Subject: Linear servo for our ultra-micro aircraft

Hello,

We build ready-made model aircraft small enough to fly in a living room, and we sell their parts singly too. We need a micro linear servo to move the control surfaces: about 100,000 a year. It goes into cheap models, often several at a time, so cost matters a great deal.

The output must travel 9.1 mm in a straight line and move 0.78 N, one stroke at a time, even on a nearly flat cell. Without load, on a full cell, it should average 65 mm/s over the stroke. When the pulses stop, the surface must stay where it is. The supply is one lithium cell, 3.2 to 4.2 V, and each servo may draw up to 1.6 W. The command is the usual pulse of 1 to 2 ms.

The bay is 23 mm long, 17 mm wide and 10 mm deep, and the travel runs along its length. Four posts, 2 mm across and 2 mm high, stand on its floor at 13.1 mm (lengthwise) by 12.3 mm and take 1 mm screws. The pushrod is 0.5 mm wire, or 0.7 mm on our larger models, and leaves at one end of the bay. The receiver is 80 mm away and takes a three-way plug of 1.0 mm pitch, JST SH pattern. Lead and plug included, we can carry 2 g.

The models fly in heated halls and in damp summer air, but not in rain. Owners pick them up carelessly, so the output should survive a thumb pressing down on it with 10 N.

We assemble in-house, and buy from moulders, die casters, press shops, spring makers, screw makers, turning and milling shops, sintering firms, platers, board houses and motor makers.

Regards,
Purchasing, model aircraft

## Design

**Force from a motor that weighs almost nothing**

Two grams, lead included, is the hardest limit, and the motor takes the largest share of it. I start from a bought coreless motor, 4 mm across and 12 mm long: 0.75 g, 11 ohms, 54,000 rpm at 3.7 V, and 0.1 mN m at 0.35 A. A 6 mm motor of the same length would weigh about 0.75 × (6/4)² = 1.7 g and leave 0.3 g for the rest. With 1.1 ohms in the bridge, the stall power on a full cell is 4.2²/12.1 = 1.46 W, against the 1.6 W allowed.

The output could be a rack. With a pinion of 1 mm pitch radius, 65 mm/s is 10 turns a second against the motor's 900, so it needs a reduction of nearly 90: three stages of more than 4 to 1. Efficient gears can also be driven back when the pulses stop. A screw does most of the reduction in one piece and can hold by itself. M1 x 0.25 has a lead angle of 5.4 degrees; at a friction of 0.12 its flanks have a friction angle of 7.9 degrees, so it holds.

That friction has a price. I estimate 0.226 mN m at the screw for each newton at the output: 0.040 for the lead (0.25/2π), 0.128 for the flanks, including the tilt from a load 2.65 mm above the screw, 0.016 for the journals and 0.042 for the thrust face. The position sensor's wiper adds 0.02. So 0.78 N needs 0.78 × 0.226 + 0.02 = 0.196 mN m.

At 3.2 V the motor gives 3.2/12.1 × 0.1/0.35 = 0.076 mN m. Direct drive fails, and so does 2 to 1, with 0.136 after 10% loss. At 4 to 1 a full cell gives at most 61,300/60/16 = 64 mm/s, already below the average asked for. At 3 to 1 I get 0.204 mN m and a free speed of 85 mm/s, or about 79 with the wiper's drag. One stage of 10 and 30 teeth it is.

**Fitting it into the bay**

The motor in line with the screw needs 12 + 16.6 = 28.6 mm; the bay has 23. The motor above the screw's housing needs 2 mm of post, 0.8 of board, 3.95 of housing and 4 of motor: 10.75 mm, and the bay has 10. So motor and screw lie side by side, 4.0 mm apart. That suits 40 teeth of module 0.2 and leaves at least 0.6 mm of plastic between the motor and the slider's room.

The gear is 6.4 mm across and the screw lies only 2.2 mm above the board, so I hang the gear in front of the board's edge. Its rim dips 1.0 mm below the board's top face. Over the board, it would lift the whole mechanism by more than that.

A closed case costs too much mass. A 0.6 mm skin round 20 x 15 x 8 mm is about 700 mm³, or 0.8 g in nylon. I leave the servo open and let the circuit board be the base: FR4, 16 x 15 x 0.8 mm, with four 1.2 mm holes on the posts' pattern. The circuit sits underneath in 1.4 mm, within the height of the posts.

The board's top is also the position sensor. A carbon strip and a silver strip, each 11.2 x 1.1 mm, are printed under the slider, and a sprung wiper bridges them. A separate potentiometer would be one more body to buy and align. Counting motor turns would lose the position whenever the cell is unplugged.

**One moulding for both axes**

The gears need their centres held within about a tenth of a millimetre, so motor and screw sit in one frame, moulded in PA6. At 100,000 a year the mould with its two end slides is justified. The slider's room opens toward the board, so the core forms it; the slides form the motor's seat and the screw's bearings. The seat is 4.04 mm at its stop and opens by 0.5 degrees. Three ribs on a 3.9 mm circle centre the can, and glue fills the gaps. Two dowels and four 0.8 mm screws from below fix the frame to the board.

Gear and pinion are moulded PA6. Tooth load is small: 0.1 mN m at 1 mm radius is 0.1 N, about 2 MPa at the root. The slider is acetal, which runs well on steel and against nylon. It is 4.2 mm long in a 15.1 mm room, which leaves 10.9 mm of travel: the stroke and about 0.9 mm at each end. I need that margin, because a motor that loses its drive coasts for 21 ms times its speed. The controller has to slow from 79 to 40 mm/s over the last 0.8 mm, so the last coast is 0.84 mm. With only 0.6 mm at each end it would have to slow to 25 mm/s over the last 1.1 mm, and the stroke would average 63 mm/s, short of the 65 asked for. The room's length puts the housing's rear end 0.6 mm past the board.

**A screw in a frame that swells**

Nylon grows by about 1.2% in damp air. If the screw took its thrust at both ends, the 16.6 mm between the bearings would change by 0.20 mm and either jam it or let it rattle. So the rear wall alone takes thrust both ways, between a shoulder on the screw and a retainer outside. The wall is 0.75 mm thick and swells by 0.01 mm, out of 0.1 mm of end play. At the front the screw is free to float, and the gear's hub stands 0.3 mm off the housing.

The screw is 304 stainless, headed from wire, with rolled thread and a turned rear end. It is dipped in a dry PTFE lubricant made for carbon tracks, since surplus oil would end up on the strips.

A thumb on the output would bend it: 10 N as a point load in the middle of a 15.6 mm span gives almost 1,200 MPa at the thread's root. So the slider has a keel 0.1 mm above the board. At mid-stroke the screw carries about 2.8 N, some 330 MPa, before the keel lands.

**Wires, assembly and service**

The lead is bought with its plug: three AWG 30 wires, good for 0.8 A, soldered behind the motor, with compound over their roots. The motor's two wires loop round its outer side to the board.

The wiper is staked under the slider, the gear pressed on the screw and the pinion on the motor. The motor goes into the frame from the rear and the slider from below, its tab through the slot. The screw is fed through the front wall and wound through the slider; then the retainer goes on and the screw's tip is pinched behind it. The frame is screwed to the board, the wires are soldered, and the compound goes on last. Four screws release the frame, but the compound also holds the root of the motor's red wire and has to be cut away there, and both motor wires unsoldered, before the frame can come off.

**Against the brief**

- Stroke 9.1 mm: met, with about 0.9 mm spare at each end.
- Force 0.78 N: missed on a nearly flat cell by my estimate, and to be tested. A cold motor stalls at 0.81 N on 3.2 V, so a loaded stroke would take nearly 4 s, and a coil only 11 K warmer stalls it. At 0.7 W the 0.14 g coil gains that in about a second. The thread's friction must come down from 0.12 to about 0.10, at which it still holds; a motor wound for more torque per ampere would cost speed, and there is none to spare. At 4.2 V it stalls at 1.1 N.
- Speed 65 mm/s: on the limit by estimate, and to be tested. 8.3 mm at 79 mm/s, 21 ms of run-up and 14 ms of slowing make 0.140 s, or 65 mm/s. That leaves nothing to spare, so the wiper's drag must come down, and the late slowing makes for a hard stop, from 40 mm/s: with the motor only shorted, the slider can run 0.84 mm past the end of the stroke before it is driven back.
- Holding without pulses: met by the thread.
- Supply and 1.6 W: not shown, and to be tested. A steady stall takes 1.46 W plus a few milliamps of circuit. In a sudden reversal the turning motor's own voltage would add to the cell's for some milliseconds. At 79 mm/s that is at least 0.1/0.35 × 5.96 = 1.7 V, and 4.2 × 5.9/12.1 = 2.05 W. So the controller's program, still to be written, must short the motor until the slider is below 5 mm/s, and only then reverse it. By the free speed of 85 mm/s, at most 4.2 × 5/85 = 0.25 V are left, and 4.2 × 4.45/12.1 = 1.54 W. That is under 4% to spare, so the motor's maker must guarantee a least resistance, or the program limit the current. That makes a reversal from full speed up to 21 × ln (79/5) = 58 ms slower.
- Pulse of 1 to 2 ms: to be tested, once the controller's program is written.
- Bay: met. 21.05 mm long and 15 mm wide; on the posts the top is 8.8 mm above the floor.
- Posts: met.
- Pushrods: met, with holes of 0.6 and 0.8 mm. The wire must leave at the rear, because the gear's rim stands 5.4 mm above the board and the holes are at 4.85.
- Plug and 80 mm reach: met; the lead is over 90 mm long.
- 2 g: to be weighed. The drawn pieces come to about 1.8 g with the lead; the circuit's parts aren't in the model yet and must fit in the other 0.2 g.
- Thumb, 10 N: to be tested. Near the ends of the stroke the screw is stiffer and could see some 530 MPa before the keel lands. Soft 304 yields at about 210 MPa, so the wire must be ordered hard enough, or the keel's gap cut.
- Damp air: met by the clearances; 0.09 mm of end play remains, and 0.05 mm behind the hub with the screw at its rearmost.
- 100,000 a year: met; every made piece suits moulds, dies or panels.
- Cost: not costed, and open until the parts are quoted and the assembly is timed.

Some weak spots stay open. Slot and gears are open to dirt, and the end play is felt as slack at the pushrod: the buyer must be asked whether the models can bear both. If the slider is ever driven into an end wall at full speed, the nut locks until someone turns the gear by hand. The last coast ends only 0.06 mm short of the wall, so the screw needs a stop that catches its rotation first. At the widest centres the gears have barely more than one tooth pair in contact, so the frame must hold them to 4.12 mm at most.

design.py (build123d, millimetres) builds the pieces and their assembly, and ends with product, the parts list, where each made piece names the folder of its shop programs. Its other words: bodies: what moves as one, the first standing still; joins: how the copies of a body hold; joints: a tree, each at 0 in the pose drawn; flexible: thin and springy; couples: gears, screws, belts and cables; cables: drawn only; order: each copy with the way it comes from, and how far; show: about six seconds of the product at work; stands: false if it is held, hung or bolted down; mounted: what a wall, door or bench holds; set: formed after fitting; part_of: the larger machine; in_place: wound, tied or threaded where it sits; yearly: how many are made in a year; spec: the ratings, loads, sizes and flows of such a product; drives: what moves each axis; tools: tool points with their payload; tolerances: datums, sizes and fits that matter, by piece.

FILE: design.py
"""1.8 g open-frame linear servo: a coreless motor turns a lead screw through one spur stage, and the screw moves a slider over a printed track."""

from math import acos, copysign, cos, degrees, pi, radians, sin, sqrt, tan

from build123d import *


# X runs along the screw from the gear to the retainer. Heights are counted from the board's top face.
STROKE, FORCE = 9.1, 0.78
DRAFT = 1
WALL = 0.6
LEAD_IN = 0.1
END_PLAY = 0.1  # across the rear wall alone, which takes the thrust both ways and swells by 0.01 in damp air
BORE_BAND = 0.03  # plus or minus, on the moulded bores that are pressed on
AIR = 0.02  # round a shaft or wire inside a bought part

# Board
BOARD_L, BOARD_W, BOARD_T = 16, 15, 0.8
PARTS_H = 1.4  # the tantalum capacitor is the tallest part of the circuit on the underside
BOARD_TOP = PARTS_H + BOARD_T
EAR_L, EAR_W, ROUTER_R = 3, 1.3, 0.5
MOUNT_D, MOUNT_X, MOUNT_Y = 1.2, 13.1, 12.3
SCREW_HOLE_D, DOWEL_HOLE_D, WIRE_HOLE_D = 1.0, 0.7, 0.4
LEAD_PAD_X, LEAD_PAD_Y, LEAD_PAD_PITCH = 6.9, -2.95, 1.0
MOTOR_PADS = [(-3.85, -5.1), (-2.05, -5.1)]
SOLDER_D, SOLDER_H = 1.5, 0.6
STRIP_L, STRIP_W, STRIP_PITCH = 11.2, 1.1, 1.6  # the two printed strips of the position sensor, 0.3 wider than their fingers on each side
STRIP_T = 0.05  # ink and the land under it as one layer

# Gears and axes
MODULE, PRESSURE_ANGLE, SHIFT = 0.2, 20, 0.2
PINION_TEETH, GEAR_TEETH = 10, 30
# The gear's teeth are long and carry most of the backlash: the pair runs from 0.03 under its centres to 0.12 over
PINION_ADDENDUM, PINION_DEDENDUM, PINION_BACKLASH = 1, 1.5, 0.01
GEAR_ADDENDUM, GEAR_DEDENDUM, GEAR_BACKLASH = 1.2, 1.25, 0.04
TOOTH_LEAD_IN = 0.15  # on the gear's rear face
CENTRES = MODULE * (PINION_TEETH + GEAR_TEETH) / 2
SCREW_Y, SCREW_Z, MOTOR_Z = 2.5, 2.2, 2.55
MOTOR_Y = SCREW_Y - sqrt(CENTRES**2 - (MOTOR_Z - SCREW_Z) ** 2)
GEAR_T, PINION_L, PINION_GAP = 0.9, 2.2, 0.1
GEAR_HUB_D, GEAR_HUB_L, HUB_GAP = 2, 0.3, 0.3  # the gap is room for the housing to swell
GEAR_BORE, PINION_BORE = 0.69, 0.55  # tight on their knurls over the whole band; the nylon is conditioned before it is pressed on
PINION_GRIP, PINION_RELIEF = 0.7, 0.7  # a short grip keeps the pressing force within what the motor's shaft bears

# Frame
HOUSING_X, HOUSING_L, HOUSING_H, HOUSING_FOOT_W, HOUSING_TOP_W = 0.3, 16.6, 3.95, 4.2, 3  # the rear end stands 0.6 past the board
CORNER_R, END_R, SMALL_R = 0.2, 0.2, 0.15
SLOT_X, SLOT_L, SLOT_W = 0.1, 14.4, 1.0
ROOM_X, ROOM_L = 0.2, 15.1  # between the end walls, along the screw: 0.9 of overrun at each end of the stroke
RINGS, RING_D = [(-5.9, -4.45), (0.4, 2.35)], 5.3
WEB_H = 3.8  # where each ring blends into the housing's shoulder
PAD_W, PAD_FOOT_W, PAD_H = 1.3, 2.5, 3.05  # the flat on each ring, above the motor's axis
CRADLE_X0, CRADLE_X1, CRADLE_Y, CRADLE_H = -7.35, 4.7, -4.1, 1.9
RAIL_W, EDGE_R = 0.8, 0.3
SADDLE_H, WINDOW_W = 3.3, 2.8  # the land between motor and housing, and the two windows under the motor
LIP_D = 3.2  # opening in the lip that stops the motor
MOTOR_SEAT_D, SEAT_DRAFT = 4.04, 0.5  # at the lip, opening toward the rear
CRUSH_D, CRUSH_R, CRUSH_RIBS = 3.9, 0.3, 3  # ribs centre and grip the motor, and glue fills the gap between them
BOSS_D, PILOT_D = 2.1, 0.65
PILOT_L = 2.2  # ends 0.5 past the screw's tip under the rear ring
MOTOR_BOSSES = [(CRADLE_X0 + BOSS_D / 2, CRADLE_Y), (0.95, CRADLE_Y)]
HOUSING_BOSSES, HOUSING_BOSS_H = [(-4.8, 4.8), (4.8, 4.8)], 1.6  # clear of the mounting screws' heads
DOWELS, DOWEL_D, DOWEL_L = [(-6.5, -0.1), (4.3, -0.1)], 0.6, 0.5
BEARING_PLAY = 0.05
BEARING_BOSS_D, BEARING_BOSS_L = 2.2, 0.35  # carries the front bearing out toward the gear
SPOT_D, SPOT_X = 1.3, 8.5  # the square thrust face on the outside of the rear wall

# Lead screw; the gear's seat is knurled
THREAD_D, PITCH, NUT_CORE_D = 1, 0.25, 0.8  # M1, right-hand
SEAT_D, STUB_L, TIP_D, TIP_L = 0.75, 0.35, 0.45, 2.3
THRUST_D, THRUST_L, STEP_L = 0.78, 0.3, 0.2  # the shoulder passes through the nut and bears on the inside of the rear wall
JOURNAL_D = 0.55  # runs through the rear wall, and its end stops the retainer
STAKE_T, STAKE_L = 0.2, 0.3  # the tip is pinched to two ears behind the retainer
RETAINER_D, RETAINER_L = 2.1, 0.95
RETAINER_BORE, RETAINER_FACE_D, RETAINER_FACE_L = 0.44, 0.8, 0.15  # a light press, and a small thrust face for little friction

# Slider and wiper
SLIDER_X = 0.1
SLIDER_L = 4.2
SLIDER_GAP, SLIDER_PLAY, ROOF_PLAY = 0.9, 0.1, 0.2  # to the board, to each flank and to the roof
TAB_T, TAB_TOP, TAB_R = 0.8, 6.0, 0.7
NECK_L, NECK_TOP = 3.2, 4.1  # in the slot the tab is shorter, and clears the slot's ends in an overrun
LINK_HOLES, LINK_PITCH, LINK_Z = (0.6, 0.6, 0.8), 1.2, 4.85
KEEL_L, KEEL_W, KEEL_GAP = 1.8, 0.4, 0.1  # lands between the strips under a finger's press, before the screw can bend
PEG_X, PEG_W, PEG_T, PEG_PLAY = -1.7, 1.2, 0.3, 0.05  # the flat peg holds the wiper, and the keel in its tongue keeps it straight
PEG_HEAD_RIM, PEG_HEAD_H = 0.2, 0.2
WIPER_T, WIPER_X0, WIPER_KNEE, TONGUE_X1 = 0.08, -2.1, -1.3, 1.2
FINGER_W, SLIT_W, FINGER_ANGLE = 0.2, 0.1, 15
PRELOAD = 5  # degrees that the free fingers stand lower: 0.27 mm at their tips, 0.026 N each
BEND_R, TOE_ANGLE, TOE_L = 0.3, 30, 0.2

# Motor, 4 x 12 mm coreless
MOTOR_X, MOTOR_D, MOTOR_L, CAN_T = -7, 4, 12, 0.2
NOSE_D, NOSE_L, CAP_RIM, CAP_L, CRIMP_W = 2.2, 0.8, 0.3, 1.3, 0.45
SHAFT_D, SHAFT_L = 0.6, NOSE_L + PINION_GAP + PINION_L
SLEEVE_D, SLEEVE_L, BUSH_D, BUSH_L = 1.4, 8.6, 1.1, 0.8
MAGNET_D, MAGNET_X, MAGNET_L = 2.7, 1.2, 7.2
COIL_D, COIL_T, COIL_X, COIL_L = 3.4, 0.25, 1, 8.6
FLANGE_T, COMMUTATOR_D, COMMUTATOR_L = 0.6, 0.9, 1.5
BRUSH_W, BRUSH_T = 0.4, 0.1

# Frame screws
FIXING_D, FIXING_PITCH, FIXING_L, FIXING_HEAD_D, FIXING_HEAD_H = 0.8, 0.25, 2.5, 1.5, 0.4

# Plug, JST SH pattern: three ways at 1.0 mm
PLUG_AT, PLUG_ANGLE = (25, -5.25), -70
PLUG_L, PLUG_W, PLUG_H, PLUG_PITCH = 5, 3.2, 1.9, 1.0
COLLAR_L, COLLAR_W, COLLAR_Z0, COLLAR_Z1 = 1.1, 4.6, 0.7, 2.3
RIB_W, RIB_L, KEY_W, KEY_L = 0.8, 1.45, 0.4, 1.2
WAY_W, WAY_H, WAY_Z, WAY_L = 0.7, 1.2, 1.05, 4.6
CONTACT_L, CONTACT_T = 3.8, 0.1

# Wires; their routes are measured from the floor
LEAD_D, LAY_R, TWISTS, LEAD_STEPS = 0.6, 0.4, 10, 96
FLAT_ROOT, FLAT_END, FAN_L = 7.5, 1.5, 4  # untwisted lengths at the board and at the plug
LEAD_ROUTE = [(8.4, -3.25, 3.3), (10.3, -4.6, 3.75), (15.2, -8.4, 3.9), (21.3, -11, 4.4), (27.7, -13.2, 5), (36.3, -13.7, 5.3), (44.3, -10.6, 5),
              (48, -2.7, 4), (46.4, 4.7, 2.8), (41.6, 9, 1.5), (34.5, 9.1, 0.8), (27.4, 5, 0.8), (24.4, -1, 1)]
MOTOR_WIRE_D, WIRE_BEND_R, WIRE_BEND = 0.5, 1.6, 120  # each motor wire leaves the cap in one arc
BLUE_ROUTE = [(-0.4, 4.6), (2.8, -5.35, 4.35), (0.8, -5.85, 4.15), (-1.1, -5.75, 3.8), (-2.6, -5.25, 3.35)]  # from its y and z on the cap
RED_ROUTE = [(-2.1, 3.95), (3.9, -6.6, 3.9), (1.2, -6.9, 3.5), (-0.5, -6.35, 3.1)]
# Sections of the strain relief: x, y, height over the board, half width, half height
COMPOUND = [(5.05, -2.8, 0.5, 1.4, 1.7), (5.8, -2.8, 0.5, 1.6, 1.65), (6.7, -2.95, 0.5, 1.6, 1.7), (7.3, -3.0, 0.6, 1.55, 1.35), (7.7, -3.05, 0.7, 1.5, 0.85)]
CUFF_D, CUFF_L = 0.8, 2  # the compound creeps up each wire of the lead

SLOPE = tan(radians(DRAFT))
FLANK = (HOUSING_FOOT_W - HOUSING_TOP_W) / 2 / HOUSING_H
ROOM_H = HOUSING_H - WALL
SADDLE_X0, SADDLE_X1 = MOTOR_X + LEAD_IN, CRADLE_X1 - EDGE_R
SHOULDER_X, RETAINER_X = ROOM_X + ROOM_L / 2 - END_PLAY / 2, SPOT_X + END_PLAY / 2
TIP_X = RETAINER_X + TIP_L
BEARING_X = HOUSING_X - HOUSING_L / 2 - BEARING_BOSS_L
HUB_X = BEARING_X - HUB_GAP
GEAR_X = HUB_X - GEAR_HUB_L - GEAR_T
PINION_X = MOTOR_X - SHAFT_L
THREAD_X0, THREAD_X1 = ROOM_X - ROOM_L / 2, SHOULDER_X - THRUST_L - STEP_L
FINGER_L = (SLIDER_GAP - STRIP_T - WIPER_T - (2 * BEND_R + WIPER_T) * (1 - cos(radians(FINGER_ANGLE)))) / sin(radians(FINGER_ANGLE))
CONTACT_X = WIPER_KNEE + (2 * BEND_R + WIPER_T) * sin(radians(FINGER_ANGLE)) + FINGER_L * cos(radians(FINGER_ANGLE))
STRIP_X = ROOM_X + CONTACT_X
PAIR_W = 2 * FINGER_W + SLIT_W
WIPER_W, TONGUE_W = STRIP_PITCH + PAIR_W, STRIP_PITCH - PAIR_W - 2 * SLIT_W
SLITS = [side * y for side in (-1, 1) for y in (STRIP_PITCH / 2, (TONGUE_W + SLIT_W) / 2)]
LEAD_PADS = [(LEAD_PAD_X, LEAD_PAD_Y + way * LEAD_PAD_PITCH) for way in (-1, 0, 1)]
BOSSES = MOTOR_BOSSES + HOUSING_BOSSES
PLUG_PLACE = Location((*PLUG_AT, 0), (0, 0, PLUG_ANGLE))
ON_BASE = (Align.CENTER, Align.MIN)


def room_width(z):
    """Inside width of the housing at a height over the board."""
    return HOUSING_FOOT_W - 2 * WALL * sqrt(1 + FLANK**2) - 2 * FLANK * z


def tapered(foot, top, z0, z1, middle=0):
    """Corners of a trapezium."""
    return [(middle - foot / 2, z0), (middle + foot / 2, z0), (middle + top / 2, z1), (middle - top / 2, z1)]


def band(section, x0, x1, edge=0):
    """A section of the frame between two drafted end faces."""
    with BuildPart() as part:
        extrude(Plane.YZ.offset(x0 - 1) * section, x1 - x0 + 2, dir=(1, 0, 0))
        with BuildSketch(Plane.XZ):
            Polygon(*tapered(x1 - x0, x1 - x0 - 2 * TAB_TOP * SLOPE, 0, TAB_TOP, (x0 + x1) / 2), align=None)
        extrude(amount=BOARD_W, both=True, mode=Mode.INTERSECT)
        if edge:
            ends = part.faces().sort_by(Axis.X)
            fillet([e for face in (ends[0], ends[-1]) for e in face.edges() if e.center().Z > 0.01], edge)
    return part.part


def turned(outline, plane=Plane.XZ, axis=Axis.Z):
    """A body of revolution from the corners of its half section."""
    with BuildPart() as part:
        with BuildSketch(plane):
            Polygon(*outline, align=None)
        revolve(axis=axis)
    return part.part


def along_x(outline, y, z):
    """A body of revolution about a line parallel to X, from (x, radius) corners."""
    return turned(outline, Plane.XY.offset(z).shift_origin((0, y, z)), Axis((0, y, z), (1, 0, 0)))


def bore(d, mouth, end, lead_in=LEAD_IN):
    """A hole along Z with a lead-in at its mouth."""
    r = d / 2
    return turned([(0, mouth), (r + lead_in, mouth), (r, mouth + copysign(lead_in, end - mouth)), (r, end), (0, end)])


def gear_outline(teeth, shift, addendum, dedendum, backlash):
    """Involute teeth, one of them on +X."""
    pitch_r, alpha = MODULE * teeth / 2, radians(PRESSURE_ANGLE)
    base_r, tip_r, root_r = pitch_r * cos(alpha), pitch_r + MODULE * (addendum + shift), pitch_r - MODULE * (dedendum - shift)
    half = (MODULE * (pi / 2 + 2 * shift * tan(alpha)) - backlash) / (2 * pitch_r) + tan(alpha) - alpha

    def flank(r, side):
        roll = acos(min(base_r / r, 1))
        return Vector(r, 0).rotate(Axis.Z, side * degrees(half - tan(roll) + roll))

    start_r = max(base_r, root_r)
    radii = [start_r + (tip_r - start_r) * (k / 4) ** 1.5 for k in range(5)]
    with BuildSketch() as tooth:
        with BuildLine():
            Spline([flank(r, -1) for r in radii])
            ThreePointArc(flank(tip_r, -1), (tip_r, 0), flank(tip_r, 1))
            Spline([flank(r, 1) for r in radii])
            Polyline(flank(start_r, 1), (0, 0), flank(start_r, -1))
        make_face()
    with BuildSketch() as outline:
        Circle(root_r)
        with PolarLocations(0, teeth):
            add(tooth.sketch)
        fillet([v for v in outline.vertices() if abs(Vector(v).length - root_r) < 1e-4], 0.25 * MODULE)
    return outline.sketch


def board_outline():
    with BuildSketch() as outline:
        Rectangle(BOARD_L, BOARD_W)
        with GridLocations(1, BOARD_W, 1, 2):
            RectangleRounded(BOARD_L - 2 * EAR_L, 2 * EAR_W, ROUTER_R, mode=Mode.SUBTRACT)
    return outline.sketch


def make_board():
    with BuildPart() as board:
        extrude(board_outline(), BOARD_T)
        with GridLocations(MOUNT_X, MOUNT_Y, 2, 2):
            Hole(MOUNT_D / 2)
        for places, d in ((BOSSES, SCREW_HOLE_D), (DOWELS, DOWEL_HOLE_D), (LEAD_PADS + MOTOR_PADS, WIRE_HOLE_D)):
            with Locations(*places):
                Hole(d / 2)
    return board.part


def make_strip():
    with BuildPart() as strip:
        with BuildSketch():
            Rectangle(STRIP_L, STRIP_W)
        extrude(amount=STRIP_T)
    return strip.part


def slider_room():
    """The housing's inside, open toward the board, with the slot in its roof."""
    half = ROOM_L / 2 + SCREW_Z * SLOPE
    with BuildSketch() as section:
        Polygon(*tapered(room_width(0), room_width(ROOM_H), 0, ROOM_H, SCREW_Y), align=None)
        fillet(section.vertices().group_by(Axis.Y)[-1], CORNER_R)
    with BuildPart() as room:
        add(band(section.sketch, ROOM_X - half, ROOM_X + half, SMALL_R))
        with BuildSketch(Plane.XY.offset(HOUSING_H)):
            with Locations((SLOT_X, SCREW_Y)):
                RectangleRounded(SLOT_L, SLOT_W, SMALL_R)
        extrude(amount=-WALL - CORNER_R)
    return room.part


def motor_seat():
    """The ribbed bore through rings and cradle, with a lead-in at the back and the stop lip in front."""
    r, outline = MOTOR_SEAT_D / 2, [(CRADLE_X0 - 1, 0), (CRADLE_X0 - 1, LIP_D / 2), (MOTOR_X, LIP_D / 2)]
    mouth = r + (CRADLE_X1 - MOTOR_X) * tan(radians(SEAT_DRAFT))
    outline += [(MOTOR_X, r), (CRADLE_X1 - 2 * LEAD_IN, mouth), (CRADLE_X1, mouth + LEAD_IN), (CRADLE_X1, 0)]
    with BuildPart() as seat:
        add(along_x(outline, MOTOR_Y, MOTOR_Z))
        with BuildSketch(Plane.YZ.offset(MOTOR_X)):
            with Locations((MOTOR_Y, MOTOR_Z)), PolarLocations(CRUSH_D / 2 + CRUSH_R, CRUSH_RIBS, 90):
                Circle(CRUSH_R)
        extrude(amount=RINGS[-1][1] - MOTOR_X, mode=Mode.SUBTRACT)
    return seat.part


def front_bearing():
    """The bore that the thread passes through, with a lead-in at its mouth."""
    r, inner = (THREAD_D + BEARING_PLAY) / 2, ROOM_X - ROOM_L / 2 + LEAD_IN
    return along_x([(inner, 0), (inner, r), (BEARING_X + LEAD_IN, r), (BEARING_X, r + LEAD_IN), (BEARING_X, 0)], SCREW_Y, SCREW_Z)


def rear_bearing():
    """The bore between the two thrust faces, which keep their full width: the lead-in is on the screw's tip."""
    r, inner, outer = (JOURNAL_D + BEARING_PLAY) / 2, ROOM_X + ROOM_L / 2 - LEAD_IN, HOUSING_X + HOUSING_L / 2
    return along_x([(inner, 0), (inner, r), (SPOT_X, r), (SPOT_X, SPOT_D / 2), (outer, SPOT_D / 2 + LEAD_IN), (outer, 0)], SCREW_Y, SCREW_Z)


def motor_windows():
    """Two openings from the sole up to the motor's seat."""
    with BuildPart() as windows:
        with BuildSketch():
            for x0, x1 in ((RINGS[0][1] + CORNER_R, RINGS[1][0] - CORNER_R), (RINGS[1][1] + CORNER_R, CRADLE_X1 - RAIL_W)):
                with Locations(((x0 + x1) / 2, MOTOR_Y)):
                    RectangleRounded(x1 - x0, WINDOW_W, EDGE_R)
        extrude(amount=CRADLE_H, taper=DRAFT)
    return windows.part


def pilot_holes():
    with BuildPart() as pins:
        with Locations(*BOSSES):
            add(bore(PILOT_D, 0, PILOT_L))
    return pins.part


def frame_body():
    """The frame before its screw holes."""
    with BuildSketch() as housing:
        Polygon(*tapered(HOUSING_FOOT_W, HOUSING_TOP_W, 0, HOUSING_H, SCREW_Y), align=None)
        fillet(housing.vertices().group_by(Axis.Y)[-1], WALL + CORNER_R)
    ring_r = RING_D / 2
    with BuildSketch() as ring:
        with BuildLine():
            side = Vector(MOTOR_Y, MOTOR_Z) + Vector(-ring_r, 0).rotate(Axis.Z, -DRAFT)
            pad_foot = MOTOR_Z + sqrt(ring_r**2 - PAD_FOOT_W**2 / 4)
            web = Vector(MOTOR_Y + sqrt(ring_r**2 - (WEB_H - MOTOR_Z) ** 2), WEB_H)
            pad = tapered(PAD_FOOT_W, PAD_W, pad_foot, MOTOR_Z + PAD_H, MOTOR_Y)
            Polyline(web, (SCREW_Y, web.Y), (SCREW_Y, 0), (side.X - side.Y * SLOPE, 0), side)
            RadiusArc(side, pad[0], ring_r)
            Polyline(pad[0], pad[3], pad[2], pad[1])
            RadiusArc(pad[1], web, ring_r)
        make_face()
        fillet([v for v in ring.vertices() if v.Y > WEB_H - 0.01 and v.X < SCREW_Y - 0.01], EDGE_R)
    with BuildPart() as cradle:
        with BuildSketch() as plan:
            with BuildLine():
                feet = [(x + side * BOSS_D / 2, y) for x, y in MOTOR_BOSSES for side in (-1, 1)]
                SagittaArc(feet[0], feet[1], -BOSS_D / 2)
                Line(feet[1], feet[2])
                SagittaArc(feet[2], feet[3], -BOSS_D / 2)
                Polyline(feet[3], (CRADLE_X1, CRADLE_Y), (CRADLE_X1, SCREW_Y), (CRADLE_X0, SCREW_Y), feet[0])
            make_face()
            corners = plan.vertices().group_by(Axis.Y)[0].sort_by(Axis.X)
            fillet(corners[1:], WALL)
        extrude(amount=CRADLE_H)
        draft(cradle.faces().sort_by(Axis.Z)[1:-1], Plane.XY, DRAFT)
        fillet(cradle.edges().group_by(Axis.Z)[-1], EDGE_R)
    with BuildSketch() as saddle:
        with Locations((MOTOR_Y, 0)):
            Rectangle(SCREW_Y - MOTOR_Y, SADDLE_H, align=Align.MIN)
    with BuildPart() as boss:
        with BuildSketch():
            Circle(BOSS_D / 2)
        extrude(amount=HOUSING_BOSS_H, taper=DRAFT)
        fillet(boss.edges().sort_by(Axis.Z)[-1], EDGE_R)
    with BuildPart() as frame:
        add(band(housing.sketch, HOUSING_X - HOUSING_L / 2, HOUSING_X + HOUSING_L / 2, END_R))
        with BuildSketch(Plane.YZ.offset(BEARING_X)):
            with Locations((SCREW_Y, SCREW_Z)):
                Circle(BEARING_BOSS_D / 2)
        extrude(amount=BEARING_BOSS_L + END_R, taper=-DRAFT)
        add(cradle.part)
        add(band(saddle.sketch, SADDLE_X0, SADDLE_X1))
        for x0, x1 in RINGS:
            add(band(ring.sketch, x0, x1, SMALL_R))
        with Locations(*HOUSING_BOSSES):
            add(boss.part)
        with Locations(*DOWELS):
            add(turned([(0, 0), (0, -DOWEL_L), (DOWEL_D / 2 - LEAD_IN, -DOWEL_L), (DOWEL_D / 2, LEAD_IN - DOWEL_L), (DOWEL_D / 2, 0)]))
        for hollow in (slider_room(), motor_seat(), motor_windows(), front_bearing(), rear_bearing()):
            add(hollow, mode=Mode.SUBTRACT)
    return frame.part


def make_frame():
    with BuildPart() as frame:
        add(frame_body())
        add(pilot_holes(), mode=Mode.SUBTRACT)
    return frame.part


def make_gear():
    tip_r = MODULE * (GEAR_TEETH / 2 + GEAR_ADDENDUM - SHIFT)
    with BuildPart() as gear:
        extrude(gear_outline(GEAR_TEETH, -SHIFT, GEAR_ADDENDUM, GEAR_DEDENDUM, GEAR_BACKLASH), GEAR_T)
        add(turned([(tip_r - 2 * TOOTH_LEAD_IN, GEAR_T), (tip_r + 2 * TOOTH_LEAD_IN, GEAR_T), (tip_r + 2 * TOOTH_LEAD_IN, GEAR_T - 2 * TOOTH_LEAD_IN)]), mode=Mode.SUBTRACT)
        with BuildSketch(Plane.XY.offset(GEAR_T)):
            Circle(GEAR_HUB_D / 2)
        extrude(amount=GEAR_HUB_L)
        chamfer(gear.faces().sort_by(Axis.Z)[-1].edges(), LEAD_IN)
        add(bore(GEAR_BORE, GEAR_T + GEAR_HUB_L, 0, LEAD_IN / 2), mode=Mode.SUBTRACT)
    return gear.part


def make_pinion():
    with BuildPart() as pinion:
        extrude(gear_outline(PINION_TEETH, SHIFT, PINION_ADDENDUM, PINION_DEDENDUM, PINION_BACKLASH), PINION_L)
        add(bore(PINION_RELIEF, PINION_L, PINION_GRIP), mode=Mode.SUBTRACT)
        add(bore(PINION_BORE, PINION_GRIP, 0, (PINION_RELIEF - PINION_BORE) / 2), mode=Mode.SUBTRACT)
    return pinion.part


def screw_gear_end():
    """Half section of the lead screw from the gear's seat to its shoulder, as (radius, length along the housing)."""
    front = GEAR_X - STUB_L
    return [(0, front), (SEAT_D / 2 - LEAD_IN, front), (SEAT_D / 2, front + LEAD_IN), (SEAT_D / 2, HUB_X), (THREAD_D / 2, HUB_X)]


def make_lead_screw(staked=True):
    with BuildPart() as screw:
        with BuildSketch(Plane.XZ):
            Polygon(*screw_gear_end(), (THREAD_D / 2, THREAD_X1), (THRUST_D / 2, THREAD_X1 + STEP_L), (THRUST_D / 2, SHOULDER_X), (JOURNAL_D / 2, SHOULDER_X),
                    (JOURNAL_D / 2, RETAINER_X), (TIP_D / 2, RETAINER_X), (TIP_D / 2, TIP_X - LEAD_IN), (TIP_D / 2 - LEAD_IN, TIP_X), (0, TIP_X), align=None)
        revolve(axis=Axis.Z)
        if staked:
            pinch = Plane.XY.offset(RETAINER_X + RETAINER_L)
            with BuildSketch(pinch):
                Circle(TIP_D)
            extrude(amount=STAKE_L, mode=Mode.SUBTRACT)
            with BuildSketch(pinch):
                SlotCenterToCenter(pi * (TIP_D**2 - STAKE_T**2) / (4 * STAKE_T), STAKE_T)
            extrude(amount=STAKE_L)
    return screw.part


def make_retainer():
    """From its thrust face along +Z. The bore's edge is sharp, to stop on the journal's end."""
    with BuildPart() as retainer:
        with BuildSketch(Plane.XY.offset(RETAINER_FACE_L)):
            Circle(RETAINER_D / 2)
        extrude(amount=RETAINER_L - RETAINER_FACE_L)
        chamfer(retainer.edges().sort_by(Axis.Z)[0], EDGE_R)
        Cone(RETAINER_FACE_D / 2, RETAINER_FACE_D / 2 + LEAD_IN, RETAINER_FACE_L, align=(Align.CENTER, Align.CENTER, Align.MIN))
        Hole(RETAINER_BORE / 2)
    return retainer.part


def nut_hole(side, d):
    """The front (-1) or rear (1) half of the slider's thread, countersunk."""
    return Plane.YZ * bore(d, side * SLIDER_L / 2, 0, (THREAD_D - d) / 2 + LEAD_IN)


def peg_outline(rim=0):
    with BuildSketch() as outline:
        with Locations((PEG_X, 0)):
            SlotOverall(PEG_W + 2 * rim, PEG_T + 2 * rim, rotation=90)
    return outline.sketch


def keel_outline(rim=0):
    with BuildSketch() as outline:
        SlotOverall(KEEL_L + 2 * rim, KEEL_W + 2 * rim)
    return outline.sketch


def make_slider(staked=True, hole=THREAD_D):
    """About the middle of its thread. As moulded, the peg is straight and the hole is the tap's pilot."""
    foot, top = SLIDER_GAP - SCREW_Z, ROOM_H - ROOF_PLAY - SCREW_Z
    peg, head = peg_outline(), peg_outline(PEG_HEAD_RIM)
    with BuildPart() as slider:
        with BuildSketch(Plane.YZ):
            Polygon(*tapered(room_width(foot + SCREW_Z) - 2 * SLIDER_PLAY, room_width(top + SCREW_Z) - 2 * SLIDER_PLAY, foot, top), align=None)
        extrude(amount=SLIDER_L / 2, both=True)
        chamfer(slider.edges().filter_by(Axis.X).group_by(Axis.Z)[-1], LEAD_IN)
        with BuildSketch(Plane.XZ) as tab:
            with Locations((0, NECK_TOP - SCREW_Z)):
                Rectangle(SLIDER_L, TAB_TOP - NECK_TOP, align=ON_BASE)
            fillet(tab.vertices().group_by(Axis.Y)[-1], TAB_R)
            with Locations((0, top)):
                Rectangle(NECK_L, NECK_TOP - SCREW_Z - top, align=ON_BASE)
            fillet([v for v in tab.vertices() if abs(v.Y + SCREW_Z - NECK_TOP) < 0.01], SMALL_R)
            for k, d in enumerate(LINK_HOLES):
                with Locations(((k - 1) * LINK_PITCH, LINK_Z - SCREW_Z)):
                    Circle(d / 2, mode=Mode.SUBTRACT)
        extrude(amount=TAB_T / 2, both=True)
        extrude(Plane.XY.offset(foot) * keel_outline(), KEEL_GAP - SLIDER_GAP)
        chamfer(slider.faces().sort_by(Axis.Z)[0].edges(), LEAD_IN / 2)
        extrude(Plane.XY.offset(foot) * peg, -WIPER_T - (0 if staked else PEG_HEAD_H * head.area / peg.area))
        if staked:
            extrude(Plane.XY.offset(foot - WIPER_T) * head, -PEG_HEAD_H)
        for side in (-1, 1):
            add(nut_hole(side, hole), mode=Mode.SUBTRACT)
    return slider.part


def make_wiper():
    """Four sprung fingers, two on each strip, beside a flat tongue; z = 0 is the slider's underside."""
    with BuildPart() as wiper:
        with BuildSketch(Plane.XZ):
            with BuildLine():
                plate = Line((WIPER_X0, 0), (WIPER_KNEE, 0))
                knee = JernArc(plate @ 1, plate % 1, BEND_R + WIPER_T, -FINGER_ANGLE)
                finger = PolarLine(knee @ 1, FINGER_L, -FINGER_ANGLE)
                heel = JernArc(finger @ 1, finger % 1, BEND_R, FINGER_ANGLE + TOE_ANGLE)
                PolarLine(heel @ 1, TOE_L, TOE_ANGLE)
                offset(amount=WIPER_T, side=Side.RIGHT)
            make_face()
        extrude(amount=WIPER_W / 2, both=True)
        with BuildSketch():
            with Locations((WIPER_KNEE, 0)):
                Rectangle(SLIDER_L, TONGUE_W + SLIT_W, align=(Align.MIN, Align.CENTER))
        extrude(amount=-SLIDER_GAP, mode=Mode.SUBTRACT)
        with BuildSketch():
            with Locations((WIPER_KNEE, 0)):
                Rectangle(TONGUE_X1 - WIPER_KNEE, TONGUE_W + SLIT_W, align=(Align.MIN, Align.CENTER))
        extrude(amount=-WIPER_T)
        with BuildSketch():
            with Locations(*[(WIPER_KNEE - SLIT_W + SLIDER_L / 2, y) for y in SLITS]):
                SlotOverall(SLIDER_L, SLIT_W)
            add([peg_outline(PEG_PLAY / 2), keel_outline(PEG_PLAY / 2)])
        extrude(amount=-SLIDER_GAP, mode=Mode.SUBTRACT)
    return wiper.part


def make_motor_can():
    r, end = MOTOR_D / 2, MOTOR_L - CAP_RIM
    with BuildPart() as can:
        with BuildSketch(Plane.XZ) as section:
            Polygon((BUSH_D / 2, -NOSE_L), (NOSE_D / 2, -NOSE_L), (NOSE_D / 2, 0), (r, 0), (r, end), (r - CAN_T, end), (r - CAN_T, CAN_T),
                    (SLEEVE_D / 2, CAN_T), (SLEEVE_D / 2, SLEEVE_L), (BUSH_D / 2, SLEEVE_L), align=None)
            fillet([v for v in section.vertices() if v.X > BUSH_D / 2 + 0.01 and v.Y < 0.01], CAN_T)
        revolve(axis=Axis.Z)
        with BuildSketch(Plane.XY.offset(-NOSE_L), Plane.XY.offset(SLEEVE_L - BUSH_L)):
            Circle(BUSH_D / 2)
            Circle(SHAFT_D / 2 + AIR, mode=Mode.SUBTRACT)
        extrude(amount=BUSH_L)
        with BuildSketch(Plane.XY.offset(end)):  # crimps that hold the brush cap
            with PolarLocations(r, 4, 45):
                Rectangle(CAN_T, CRIMP_W)
        extrude(amount=-CRIMP_W, mode=Mode.SUBTRACT)
    return can.part


def make_motor_magnet():
    with BuildPart() as magnet:
        with BuildSketch(Plane.XY.offset(MAGNET_X)):
            Circle(MAGNET_D / 2)
            Circle(SLEEVE_D / 2, mode=Mode.SUBTRACT)
        extrude(amount=MAGNET_L)
    return magnet.part


def make_motor_cap():
    r, seat = MOTOR_D / 2, MOTOR_L - CAP_L
    with BuildPart() as cap:
        add(turned([(0, MOTOR_L), (0, MOTOR_L - 2 * CAP_RIM), (r - WALL, MOTOR_L - 2 * CAP_RIM), (r - WALL, seat), (r - CAN_T, seat),
                    (r - CAN_T, MOTOR_L - CAP_RIM), (r, MOTOR_L - CAP_RIM), (r, MOTOR_L)]))
        fillet(cap.edges().sort_by(Axis.Z)[-1], LEAD_IN)
        with BuildSketch(Plane.XY.offset(seat)):
            with GridLocations(COMMUTATOR_D + BRUSH_T + 2 * AIR, 1, 2, 1):
                Rectangle(BRUSH_T, MOTOR_D - 1.5 * WALL)
        extrude(amount=BRUSH_W)
    return cap.part


def make_motor_rotor():
    flange, r = COIL_X + COIL_L, SHAFT_D / 2
    with BuildPart() as rotor:
        add(turned([(0, -SHAFT_L), (r, -SHAFT_L), (r, flange - FLANGE_T), (COIL_D / 2 - COIL_T, flange - FLANGE_T), (COIL_D / 2 - COIL_T, flange),
                    (COMMUTATOR_D / 2, flange), (COMMUTATOR_D / 2, flange + COMMUTATOR_L), (0, flange + COMMUTATOR_L)]))
        chamfer(rotor.edges().sort_by(Axis.Z)[0], LEAD_IN)
    return rotor.part


def make_motor_coil():
    with BuildPart() as coil:
        with BuildSketch(Plane.XY.offset(COIL_X)):
            Circle(COIL_D / 2)
            Circle(COIL_D / 2 - COIL_T, mode=Mode.SUBTRACT)
        extrude(amount=COIL_L)
    return coil.part


def make_frame_screw():
    with BuildPart() as screw:
        add(turned([(0, -FIXING_L), (FIXING_D / 2, -FIXING_L), (FIXING_D / 2, 0), (FIXING_HEAD_D / 2, 0), (FIXING_HEAD_D / 2, FIXING_HEAD_H), (0, FIXING_HEAD_H)]))
        fillet(screw.edges().sort_by(Axis.Z)[-1], FIXING_HEAD_H / 2)
        chamfer(screw.edges().sort_by(Axis.Z)[0], LEAD_IN)
        with BuildSketch(Plane.XY.offset(FIXING_HEAD_H)):
            with PolarLocations(0, 2, angular_range=180):
                Rectangle(FIXING_D + LEAD_IN, 2 * LEAD_IN)
        extrude(amount=LEAD_IN - FIXING_HEAD_H, mode=Mode.SUBTRACT)
    return screw.part


def make_solder_joint():
    with BuildPart() as joint:
        with BuildSketch(Plane.XZ):
            with BuildLine():
                Polyline((0, SOLDER_H), (0, 0), (SOLDER_D / 2, 0))
                TangentArc((0, SOLDER_H), (SOLDER_D / 2, 0), tangent=(1, 0))
            make_face()
        revolve(axis=Axis.Z)
    return joint.part


def make_plug_housing():
    """From the wire end along +X."""
    with BuildPart() as plug:
        Box(PLUG_L, PLUG_W, PLUG_H, align=(Align.MIN, Align.CENTER, Align.MIN))
        chamfer(plug.faces().sort_by(Axis.X)[-1].edges(), 2 * LEAD_IN)
        with BuildSketch(Plane.YZ):
            with Locations((0, COLLAR_Z0)):
                RectangleRounded(COLLAR_W, COLLAR_Z1 - COLLAR_Z0, EDGE_R, align=ON_BASE)
        collar = extrude(amount=COLLAR_L, mode=Mode.PRIVATE)
        add(collar.fillet(CORNER_R, collar.faces().filter_by(Axis.X).edges()))
        with BuildSketch(Plane.YZ.offset(COLLAR_L / 2)):  # a rib over each way, and a shoulder at each side
            with Locations((0, PLUG_H - LEAD_IN)), GridLocations(PLUG_PITCH, 1, 3, 1):
                RectangleRounded(RIB_W, 2 * (COLLAR_Z1 - PLUG_H), CORNER_R)
            with Locations((0, COLLAR_Z0 + LEAD_IN)), GridLocations(PLUG_W, 1, 2, 1):
                RectangleRounded(RIB_W, PLUG_H - COLLAR_Z0 - LEAD_IN, CORNER_R, align=ON_BASE)
        extrude(amount=RIB_L)
        with BuildSketch(Plane.YZ.offset(PLUG_L - KEY_L - CORNER_R)):  # polarising keys
            with GridLocations(PLUG_W, 1, 2, 1):
                Rectangle(KEY_W, KEY_W, align=ON_BASE)
        extrude(amount=KEY_L)
        for width, height, length in ((WAY_W, WAY_H, WAY_L), (WAY_W / 2, WAY_H / 2, PLUG_L)):
            with BuildSketch(Plane.YZ):
                with Locations((0, WAY_Z)), GridLocations(PLUG_PITCH, 1, 3, 1):
                    Rectangle(width, height)
            extrude(amount=length, mode=Mode.SUBTRACT)
    return plug.part


def make_plug_contact():
    """A crimp barrel behind a box socket, from the wire end along +X."""
    with BuildPart() as contact:
        with BuildSketch(Plane.YZ):
            Circle(WAY_W / 2 - LEAD_IN / 4)
        extrude(amount=CONTACT_L / 2)
        with BuildSketch(Plane.YZ.offset(CONTACT_L / 2)):
            Rectangle(WAY_W, WAY_H)
        extrude(amount=CONTACT_L / 2)
        with BuildSketch(Plane.YZ.offset(CONTACT_L)):
            Rectangle(WAY_W - 2 * CONTACT_T, WAY_H - 2 * CONTACT_T)
        extrude(amount=CONTACT_T - CONTACT_L / 2, mode=Mode.SUBTRACT)
    return contact.part


def lead_wire(way):
    """Centre line of the brown (-1), red (0) or orange (1) wire: side by side at both ends, laid left-handed between."""
    heading = Vector(1, 0, 0).rotate(Axis.Z, PLUG_ANGLE)
    mouth = Vector(*PLUG_AT, WAY_Z)
    route = Spline((LEAD_PAD_X, LEAD_PAD_Y, BOARD_TOP), *LEAD_ROUTE, mouth, tangents=(Vector(1, 0, 1).normalized(), heading), tangent_scalars=(1, 1))
    ease = lambda t: (1 - cos(pi * min(max(t, 0), 1))) / 2
    points = []
    for k in range(LEAD_STEPS + 1):
        s, rest = route.length * k / LEAD_STEPS, route.length * (1 - k / LEAD_STEPS)
        forward = route % (k / LEAD_STEPS)
        left = Vector(0, 0, 1).cross(forward).normalized()
        laid = ease((s - FLAT_ROOT) / FAN_L + 0.5) * ease((rest - FLAT_END) / FAN_L)
        pitch = LEAD_D + (LEAD_PAD_PITCH - LEAD_D) * (1 - ease(s / FAN_L)) + (PLUG_PITCH - LEAD_D) * (1 - ease(rest / FAN_L))
        across = way * (pitch + (LAY_R * sqrt(3) / 2 - pitch) * laid**2)
        up = LAY_R * (1 - 1.5 * abs(way)) * laid
        turn = -360 * TWISTS * min(max((s - FLAT_ROOT) / (route.length - FLAT_ROOT - FLAT_END), 0), 1)
        points.append(route @ (k / LEAD_STEPS) + (left * across + forward.cross(left) * up).rotate(Axis((0, 0, 0), forward), turn))
    return Spline(*points, points[-1] + heading * (WAY_L - CONTACT_L))


def motor_wire(route, pad):
    """From the brush cap round the motor's outer side to a solder joint."""
    (y, z), *way = route
    bend = Edge.make_circle(WIRE_BEND_R, Plane((MOTOR_X + MOTOR_L, y - WIRE_BEND_R, z), x_dir=(0, 1, 0), z_dir=(0, 0, -1)), 0, WIRE_BEND)
    end = Vector(*pad, BOARD_TOP + SOLDER_H / 2)
    return Wire([bend, *Spline(bend @ 1, *way, end, tangents=(bend % 1, (end - Vector(way[-1])).normalized()), tangent_scalars=(1, 1)).edges()])


LEAD_WIRES = [lead_wire(way) for way in (-1, 0, 1)]
MOTOR_WIRES = [motor_wire(BLUE_ROUTE, MOTOR_PADS[0]), motor_wire(RED_ROUTE, MOTOR_PADS[1])]


def make_strain_relief():
    """Black compound over the roots of the wires, in its place on the board."""
    with BuildPart() as blob:
        for x, y, z, half_w, half_h in COMPOUND:
            with BuildSketch(Plane.YZ.offset(x)):
                with Locations((y, BOARD_TOP + z)):
                    Ellipse(half_w, half_h)
        loft()
        for wire in LEAD_WIRES:
            for length, d in ((CUFF_L / 2, CUFF_D + 2 * LEAD_IN), (CUFF_L, CUFF_D)):
                with BuildSketch(Plane(wire @ (length / wire.length), z_dir=wire % (length / wire.length))):
                    Circle(d / 2)
            loft()
        split(bisect_by=Plane.XY.offset(BOARD_TOP))
        for wire, d in [*((w, LEAD_D) for w in LEAD_WIRES), (MOTOR_WIRES[1], MOTOR_WIRE_D)]:
            with BuildLine() as way:
                Spline(wire @ 0 - wire % 0 * d, *[wire @ (k * d / wire.length) for k in range(10)])
            with BuildSketch(Plane(way.line @ 0, z_dir=way.line % 0)):
                Circle(d / 2 + AIR)
            sweep(path=way.line, mode=Mode.SUBTRACT)
    return blob.part


def on_axis(x, y, z, toward=(0, 1, 0), turn=0):
    """Lays a piece's Z along the product's X."""
    return Plane((x, y, BOARD_TOP + z), x_dir=toward, z_dir=(1, 0, 0)).location * Rot(0, 0, turn)


def cable(wire, d, finish, steps):
    return {"d": d, "finish": finish, "through": [["base", list(wire @ (k / steps)), list(wire % (k / steps))] for k in range(steps + 1)]}

if __name__ == "__main__":
    mesh = Vector(0, MOTOR_Y - SCREW_Y, MOTOR_Z - SCREW_Z)
    motor = on_axis(MOTOR_X, MOTOR_Y, MOTOR_Z)
    slider = Pos(SLIDER_X, SCREW_Y, BOARD_TOP + SCREW_Z)
    frame_screw, solder_joint, plug_contact = make_frame_screw(), make_solder_joint(), make_plug_contact()
    assembly = Compound(children=[
        Pos(0, 0, PARTS_H) * make_board(),  # Board-1
        Pos(STRIP_X, SCREW_Y - STRIP_PITCH / 2, BOARD_TOP) * make_strip(),  # Carbon strip-1
        Pos(STRIP_X, SCREW_Y + STRIP_PITCH / 2, BOARD_TOP) * make_strip(),  # Silver strip-1
        Pos(0, 0, BOARD_TOP) * make_frame(),  # Frame-1
        *[Pos(x, y, PARTS_H) * Rot(180, 0, 0) * frame_screw for x, y in BOSSES],  # Frame screw
        motor * make_motor_can(),  # Motor can-1
        motor * make_motor_magnet(),  # Motor magnet-1
        motor * make_motor_cap(),  # Motor cap-1
        motor * make_motor_rotor(),  # Motor rotor-1
        motor * make_motor_coil(),  # Motor coil-1
        on_axis(PINION_X, MOTOR_Y, MOTOR_Z, -mesh, 180 / PINION_TEETH) * make_pinion(),  # Pinion-1
        on_axis(GEAR_X, SCREW_Y, SCREW_Z, mesh) * make_gear(),  # Gear-1
        on_axis(0, SCREW_Y, SCREW_Z) * make_lead_screw(),  # Lead screw-1
        on_axis(RETAINER_X, SCREW_Y, SCREW_Z) * make_retainer(),  # Retainer-1
        slider * make_slider(),  # Slider-1
        slider * Pos(0, 0, SLIDER_GAP - SCREW_Z) * make_wiper(),  # Wiper-1
        *[Pos(x, y, BOARD_TOP) * solder_joint for x, y in MOTOR_PADS],  # Solder joint
        make_strain_relief(),  # Strain relief-1
        PLUG_PLACE * make_plug_housing(),  # Plug housing-1
        *[PLUG_PLACE * Pos(WAY_L - CONTACT_L, way * PLUG_PITCH, WAY_Z) * plug_contact for way in (-1, 0, 1)],  # Plug contact
    ])

MOTOR = "coreless DC motor 4 x 12, 3.7 V, 11 ohm, 54000 rpm, stall 0.35 A and 0.1 mN m, knurled shaft"
PLUG = "crimped servo lead, 3 x AWG 30, 0.8 A, with a plug of 1.0 mm pitch, JST SH pattern"
NYLON = "#e4e2da plastic"
LINK_POINT = [SLIDER_X, SCREW_Y, BOARD_TOP + LINK_Z]
BACK, FORTH = ROOM_X - SLIDER_X - STROKE / 2, ROOM_X - SLIDER_X + STROKE / 2

product = {
    "name": "1.8 g linear servo",
    "yearly": 100000,
    "pieces": {
        "Board": {"folder": "board", "material": "FR4", "finish": "green mask"},
        "Carbon strip": {"bought": "carbon resistor ink, screen printed to a 5 kohm potentiometer track", "finish": "black paint", "material": "resin", "grams": 0.001},
        "Silver strip": {"bought": "silver conductor ink, screen printed", "finish": "silver", "material": "resin", "grams": 0.001},
        "Frame": {"folder": "frame", "material": "PA6", "finish": NYLON},
        "Frame screw": {"bought": "thread-forming pan head screw 0.8 x 2.5, cross recess", "finish": "blackened steel", "material": "steel", "grams": 0.012,
                        "threads": [{"male": True, "d": FIXING_D, "pitch": -FIXING_PITCH, "from": [0, 0, 0], "to": [0, 0, -FIXING_L]}]},
        "Motor can": {"bought": MOTOR, "finish": "nickel", "material": "steel", "grams": 0.31},
        "Motor magnet": {"bought": MOTOR, "finish": "dark grey paint", "grams": 0.23},
        "Motor cap": {"bought": MOTOR, "finish": "light grey plastic", "grams": 0.02},
        "Motor rotor": {"bought": MOTOR, "finish": "stainless steel", "material": "stainless steel", "grams": 0.05},
        "Motor coil": {"bought": MOTOR, "finish": "copper", "material": "copper", "grams": 0.14},
        "Pinion": {"folder": "pinion", "material": "PA6", "finish": "#e6e6e6 plastic"},
        "Gear": {"folder": "gear", "material": "PA6", "finish": "#e6e6e6 plastic"},
        "Lead screw": {"folder": "lead_screw", "material": "stainless steel 304", "finish": "stainless steel", "set": True,
                       "threads": [{"male": True, "d": THREAD_D, "pitch": PITCH, "from": [0, 0, THREAD_X0], "to": [0, 0, THREAD_X1]}]},
        "Retainer": {"folder": "retainer", "material": "acetal (POM)", "finish": "black plastic"},
        "Slider": {"folder": "slider", "material": "acetal (POM)", "finish": "#ecebe8 plastic", "set": True,
                   "threads": [{"male": False, "d": THREAD_D, "pitch": PITCH, "from": [-SLIDER_L / 2, 0, 0], "to": [SLIDER_L / 2, 0, 0]}]},
        "Wiper": {"folder": "wiper", "material": "phosphor bronze", "finish": "gold", "flexible": True},
        # Solder and compound are bought as stock and take their shape in place; the lead's three joints under the compound aren't drawn
        "Solder joint": {"bought": "tin solder SAC305", "finish": "tin", "grams": 0.005},
        "Strain relief": {"bought": "black potting compound", "finish": "black rubber", "grams": 0.015},
        "Plug housing": {"bought": PLUG, "finish": "#e0e0e0 plastic", "material": "PA6", "grams": 0.025},
        "Plug contact": {"bought": PLUG, "finish": "tin", "material": "phosphor bronze", "grams": 0.008},
    },
    "bodies": {
        "base": ["Board-1", "Frame-1"],
        "rotor": ["Motor rotor-1", "Motor coil-1", "Pinion-1"],
        "screw": ["Lead screw-1", "Gear-1", "Retainer-1"],
        "slider": ["Slider-1", "Wiper-1"],
    },
    "joins": [
        ["Carbon strip-1", "Board-1", "glue"], ["Silver strip-1", "Board-1", "glue"],
        ["Motor can-1", "Frame-1", "press"], ["Motor can-1", "Frame-1", "glue"], ["Pinion-1", "Motor rotor-1", "press"],
        ["Gear-1", "Lead screw-1", "press"], ["Retainer-1", "Lead screw-1", "press"], ["Lead screw-1", "Retainer-1", "stake"],
        ["Slider-1", "Wiper-1", "stake"],
        ["Solder joint-1", "Board-1", "solder"], ["Solder joint-2", "Board-1", "solder"], ["Strain relief-1", "Board-1", "glue"],
    ],
    # The stroke is the controller's: its ends are taught at the final test, 0.9 short of the end walls. Over the last 0.8 mm it eases the speed
    # from 79 to 40 mm/s, so that a motor that loses its drive anywhere coasts to rest (21 ms x speed) short of the wall, and the nut can't lock there.
    "joints": [
        {"name": "stroke", "type": "slide", "on": "base", "moves": "slider", "at": [SLIDER_X, SCREW_Y, BOARD_TOP + SCREW_Z], "axis": [1, 0, 0], "range": [BACK, FORTH]},
        {"name": "screw", "type": "hinge", "on": "base", "moves": "screw", "at": [0, SCREW_Y, BOARD_TOP + SCREW_Z], "axis": [1, 0, 0]},
        {"name": "motor", "type": "hinge", "on": "base", "moves": "rotor", "at": [MOTOR_X, MOTOR_Y, BOARD_TOP + MOTOR_Z], "axis": [1, 0, 0]},
    ],
    "couples": [
        {"follows": "screw", "drive": "stroke", "ratio": -360 / PITCH, "between": ["Lead screw-1", "Slider-1"]},
        {"follows": "motor", "drive": "screw", "ratio": -GEAR_TEETH / PINION_TEETH, "between": ["Pinion-1", "Gear-1"]},
    ],
    # The screw is dipped in the making and carries 2 um of PTFE lubricant (friction 0.12), of a kind made for carbon tracks: there is no surplus to throw
    # A newton at the tab takes 0.226 mN m at the screw: lead 0.04, flanks 0.128, journals 0.016, shoulder or retainer 0.042. The wiper takes 0.02.
    "drives": [{"joint": "stroke", "by": ["Motor can-1", "Motor rotor-1"], "rated": FORCE, "peak": 1.1, "speed": 65}],
    "tools": [{"on": "Slider-1", "at": LINK_POINT, "payload_kg": 0.0794}],
    # Supply: 3.2 to 4.2 V from the receiver's lithium cell, 0.4 A at stall, by the red (plus) and brown (ground) wires to J1; wires and plug bear 0.8 A.
    # Command: a pulse of 1 to 2 ms by the orange wire to J1, and through R1 to the controller U1.
    # Motor: from the bridge Q1 to Q4 (0.46 A) at M1, by its own blue and red wires to the brush cap.
    # Position: the carbon strip RV1 lies across the supply; the wiper leads its voltage by the silver strip and R2 to U1, without a cable.
    # There is no brake, fan or stop button: without pulses R4 and R5 rest the bridge, which shorts the motor, and the thread holds the load.
    # The controller's program (position loop, taught ends and slowing before them, motor shorted to below 5 mm/s before a reversal, cut-off after a second of stall) is left out
    "cables": [
        *[cable(wire, LEAD_D, finish, 80) for wire, finish in zip(LEAD_WIRES, ("#7a5340 plastic", "#e0401c plastic", "#f07d22 plastic"))],
        *[cable(wire, MOTOR_WIRE_D, finish, 16) for wire, finish in zip(MOTOR_WIRES, ("#2f7fc0 plastic", "#e03c50 plastic"))],
    ],
    "order": [
        {"group": "slider", "steps": [{"put": ["Slider-1"]}, {"put": ["Wiper-1"], "from": [0, 0, -1], "travel": 3}]},
        {"group": "screw", "steps": [{"put": ["Lead screw-1"]}, {"put": ["Gear-1"], "from": [-1, 0, 0], "travel": 4}]},
        {"group": "motor", "steps": [{"put": ["Motor can-1", "Motor magnet-1", "Motor cap-1", "Motor rotor-1", "Motor coil-1"]},
                                     {"put": ["Pinion-1"], "from": [-1, 0, 0], "travel": 4}]},
        {"group": "mechanism", "steps": [
            {"put": ["Frame-1"]},
            {"put": ["@motor"], "from": [1, 0, 0], "travel": 20},
            {"put": ["@slider"], "from": [0, 0, -1], "travel": 8},
            {"put": ["@screw"], "from": [-1, 0, 0], "travel": 20},
            {"put": ["Retainer-1"], "from": [1, 0, 0], "travel": 4}]},
        {"put": ["Board-1"]},
        {"put": ["Carbon strip-1", "Silver strip-1"], "from": [0, 0, 1], "travel": 2},
        {"put": ["@mechanism"], "from": [0, 0, 1], "travel": 6},
        {"put": [f"Frame screw-{k + 1}" for k in range(len(BOSSES))], "from": [0, 0, -1], "travel": 4},
        {"put": ["Solder joint-1", "Solder joint-2"], "from": [0, 0, 1], "travel": 6},
        {"put": ["Plug housing-1", "Plug contact-1", "Plug contact-2", "Plug contact-3"], "from": [0, 0, 1], "travel": 6},
        {"put": ["Strain relief-1"], "in_place": "poured"},
    ],
    "show": [{"move": {"stroke": FORTH}, "seconds": 1.2}, {"move": {"stroke": BACK}, "seconds": 2.2}, {"move": {"stroke": 2}, "seconds": 1.6}, {"move": {"stroke": 0}, "seconds": 1}],
    "tolerances": {name: {"features": [{"at": [0, 0, length / 2], "d": d, "size": [-BORE_BAND, BORE_BAND]}]}
                   for name, d, length in (("Pinion", PINION_BORE, PINION_GRIP), ("Gear", GEAR_BORE, GEAR_T), ("Retainer", RETAINER_BORE, RETAINER_L))},
    "stands": False, "mounted": ["Board-1"], "part_of": "ultra-micro model aircraft",
    "spec": {"grams": 1.8, "size": [None, None, 8.2], "volts": 4.2, "watts": 1.6,
             "work": [{"drive": "motor", "by": "motor", "out": "stroke", "travel": STROKE, "newtons": FORCE, "rated": 0.075}],
             "loads": [{"on": "Slider-1", "newtons": FORCE, "way": [1, 0, 0], "at": LINK_POINT}]},
}
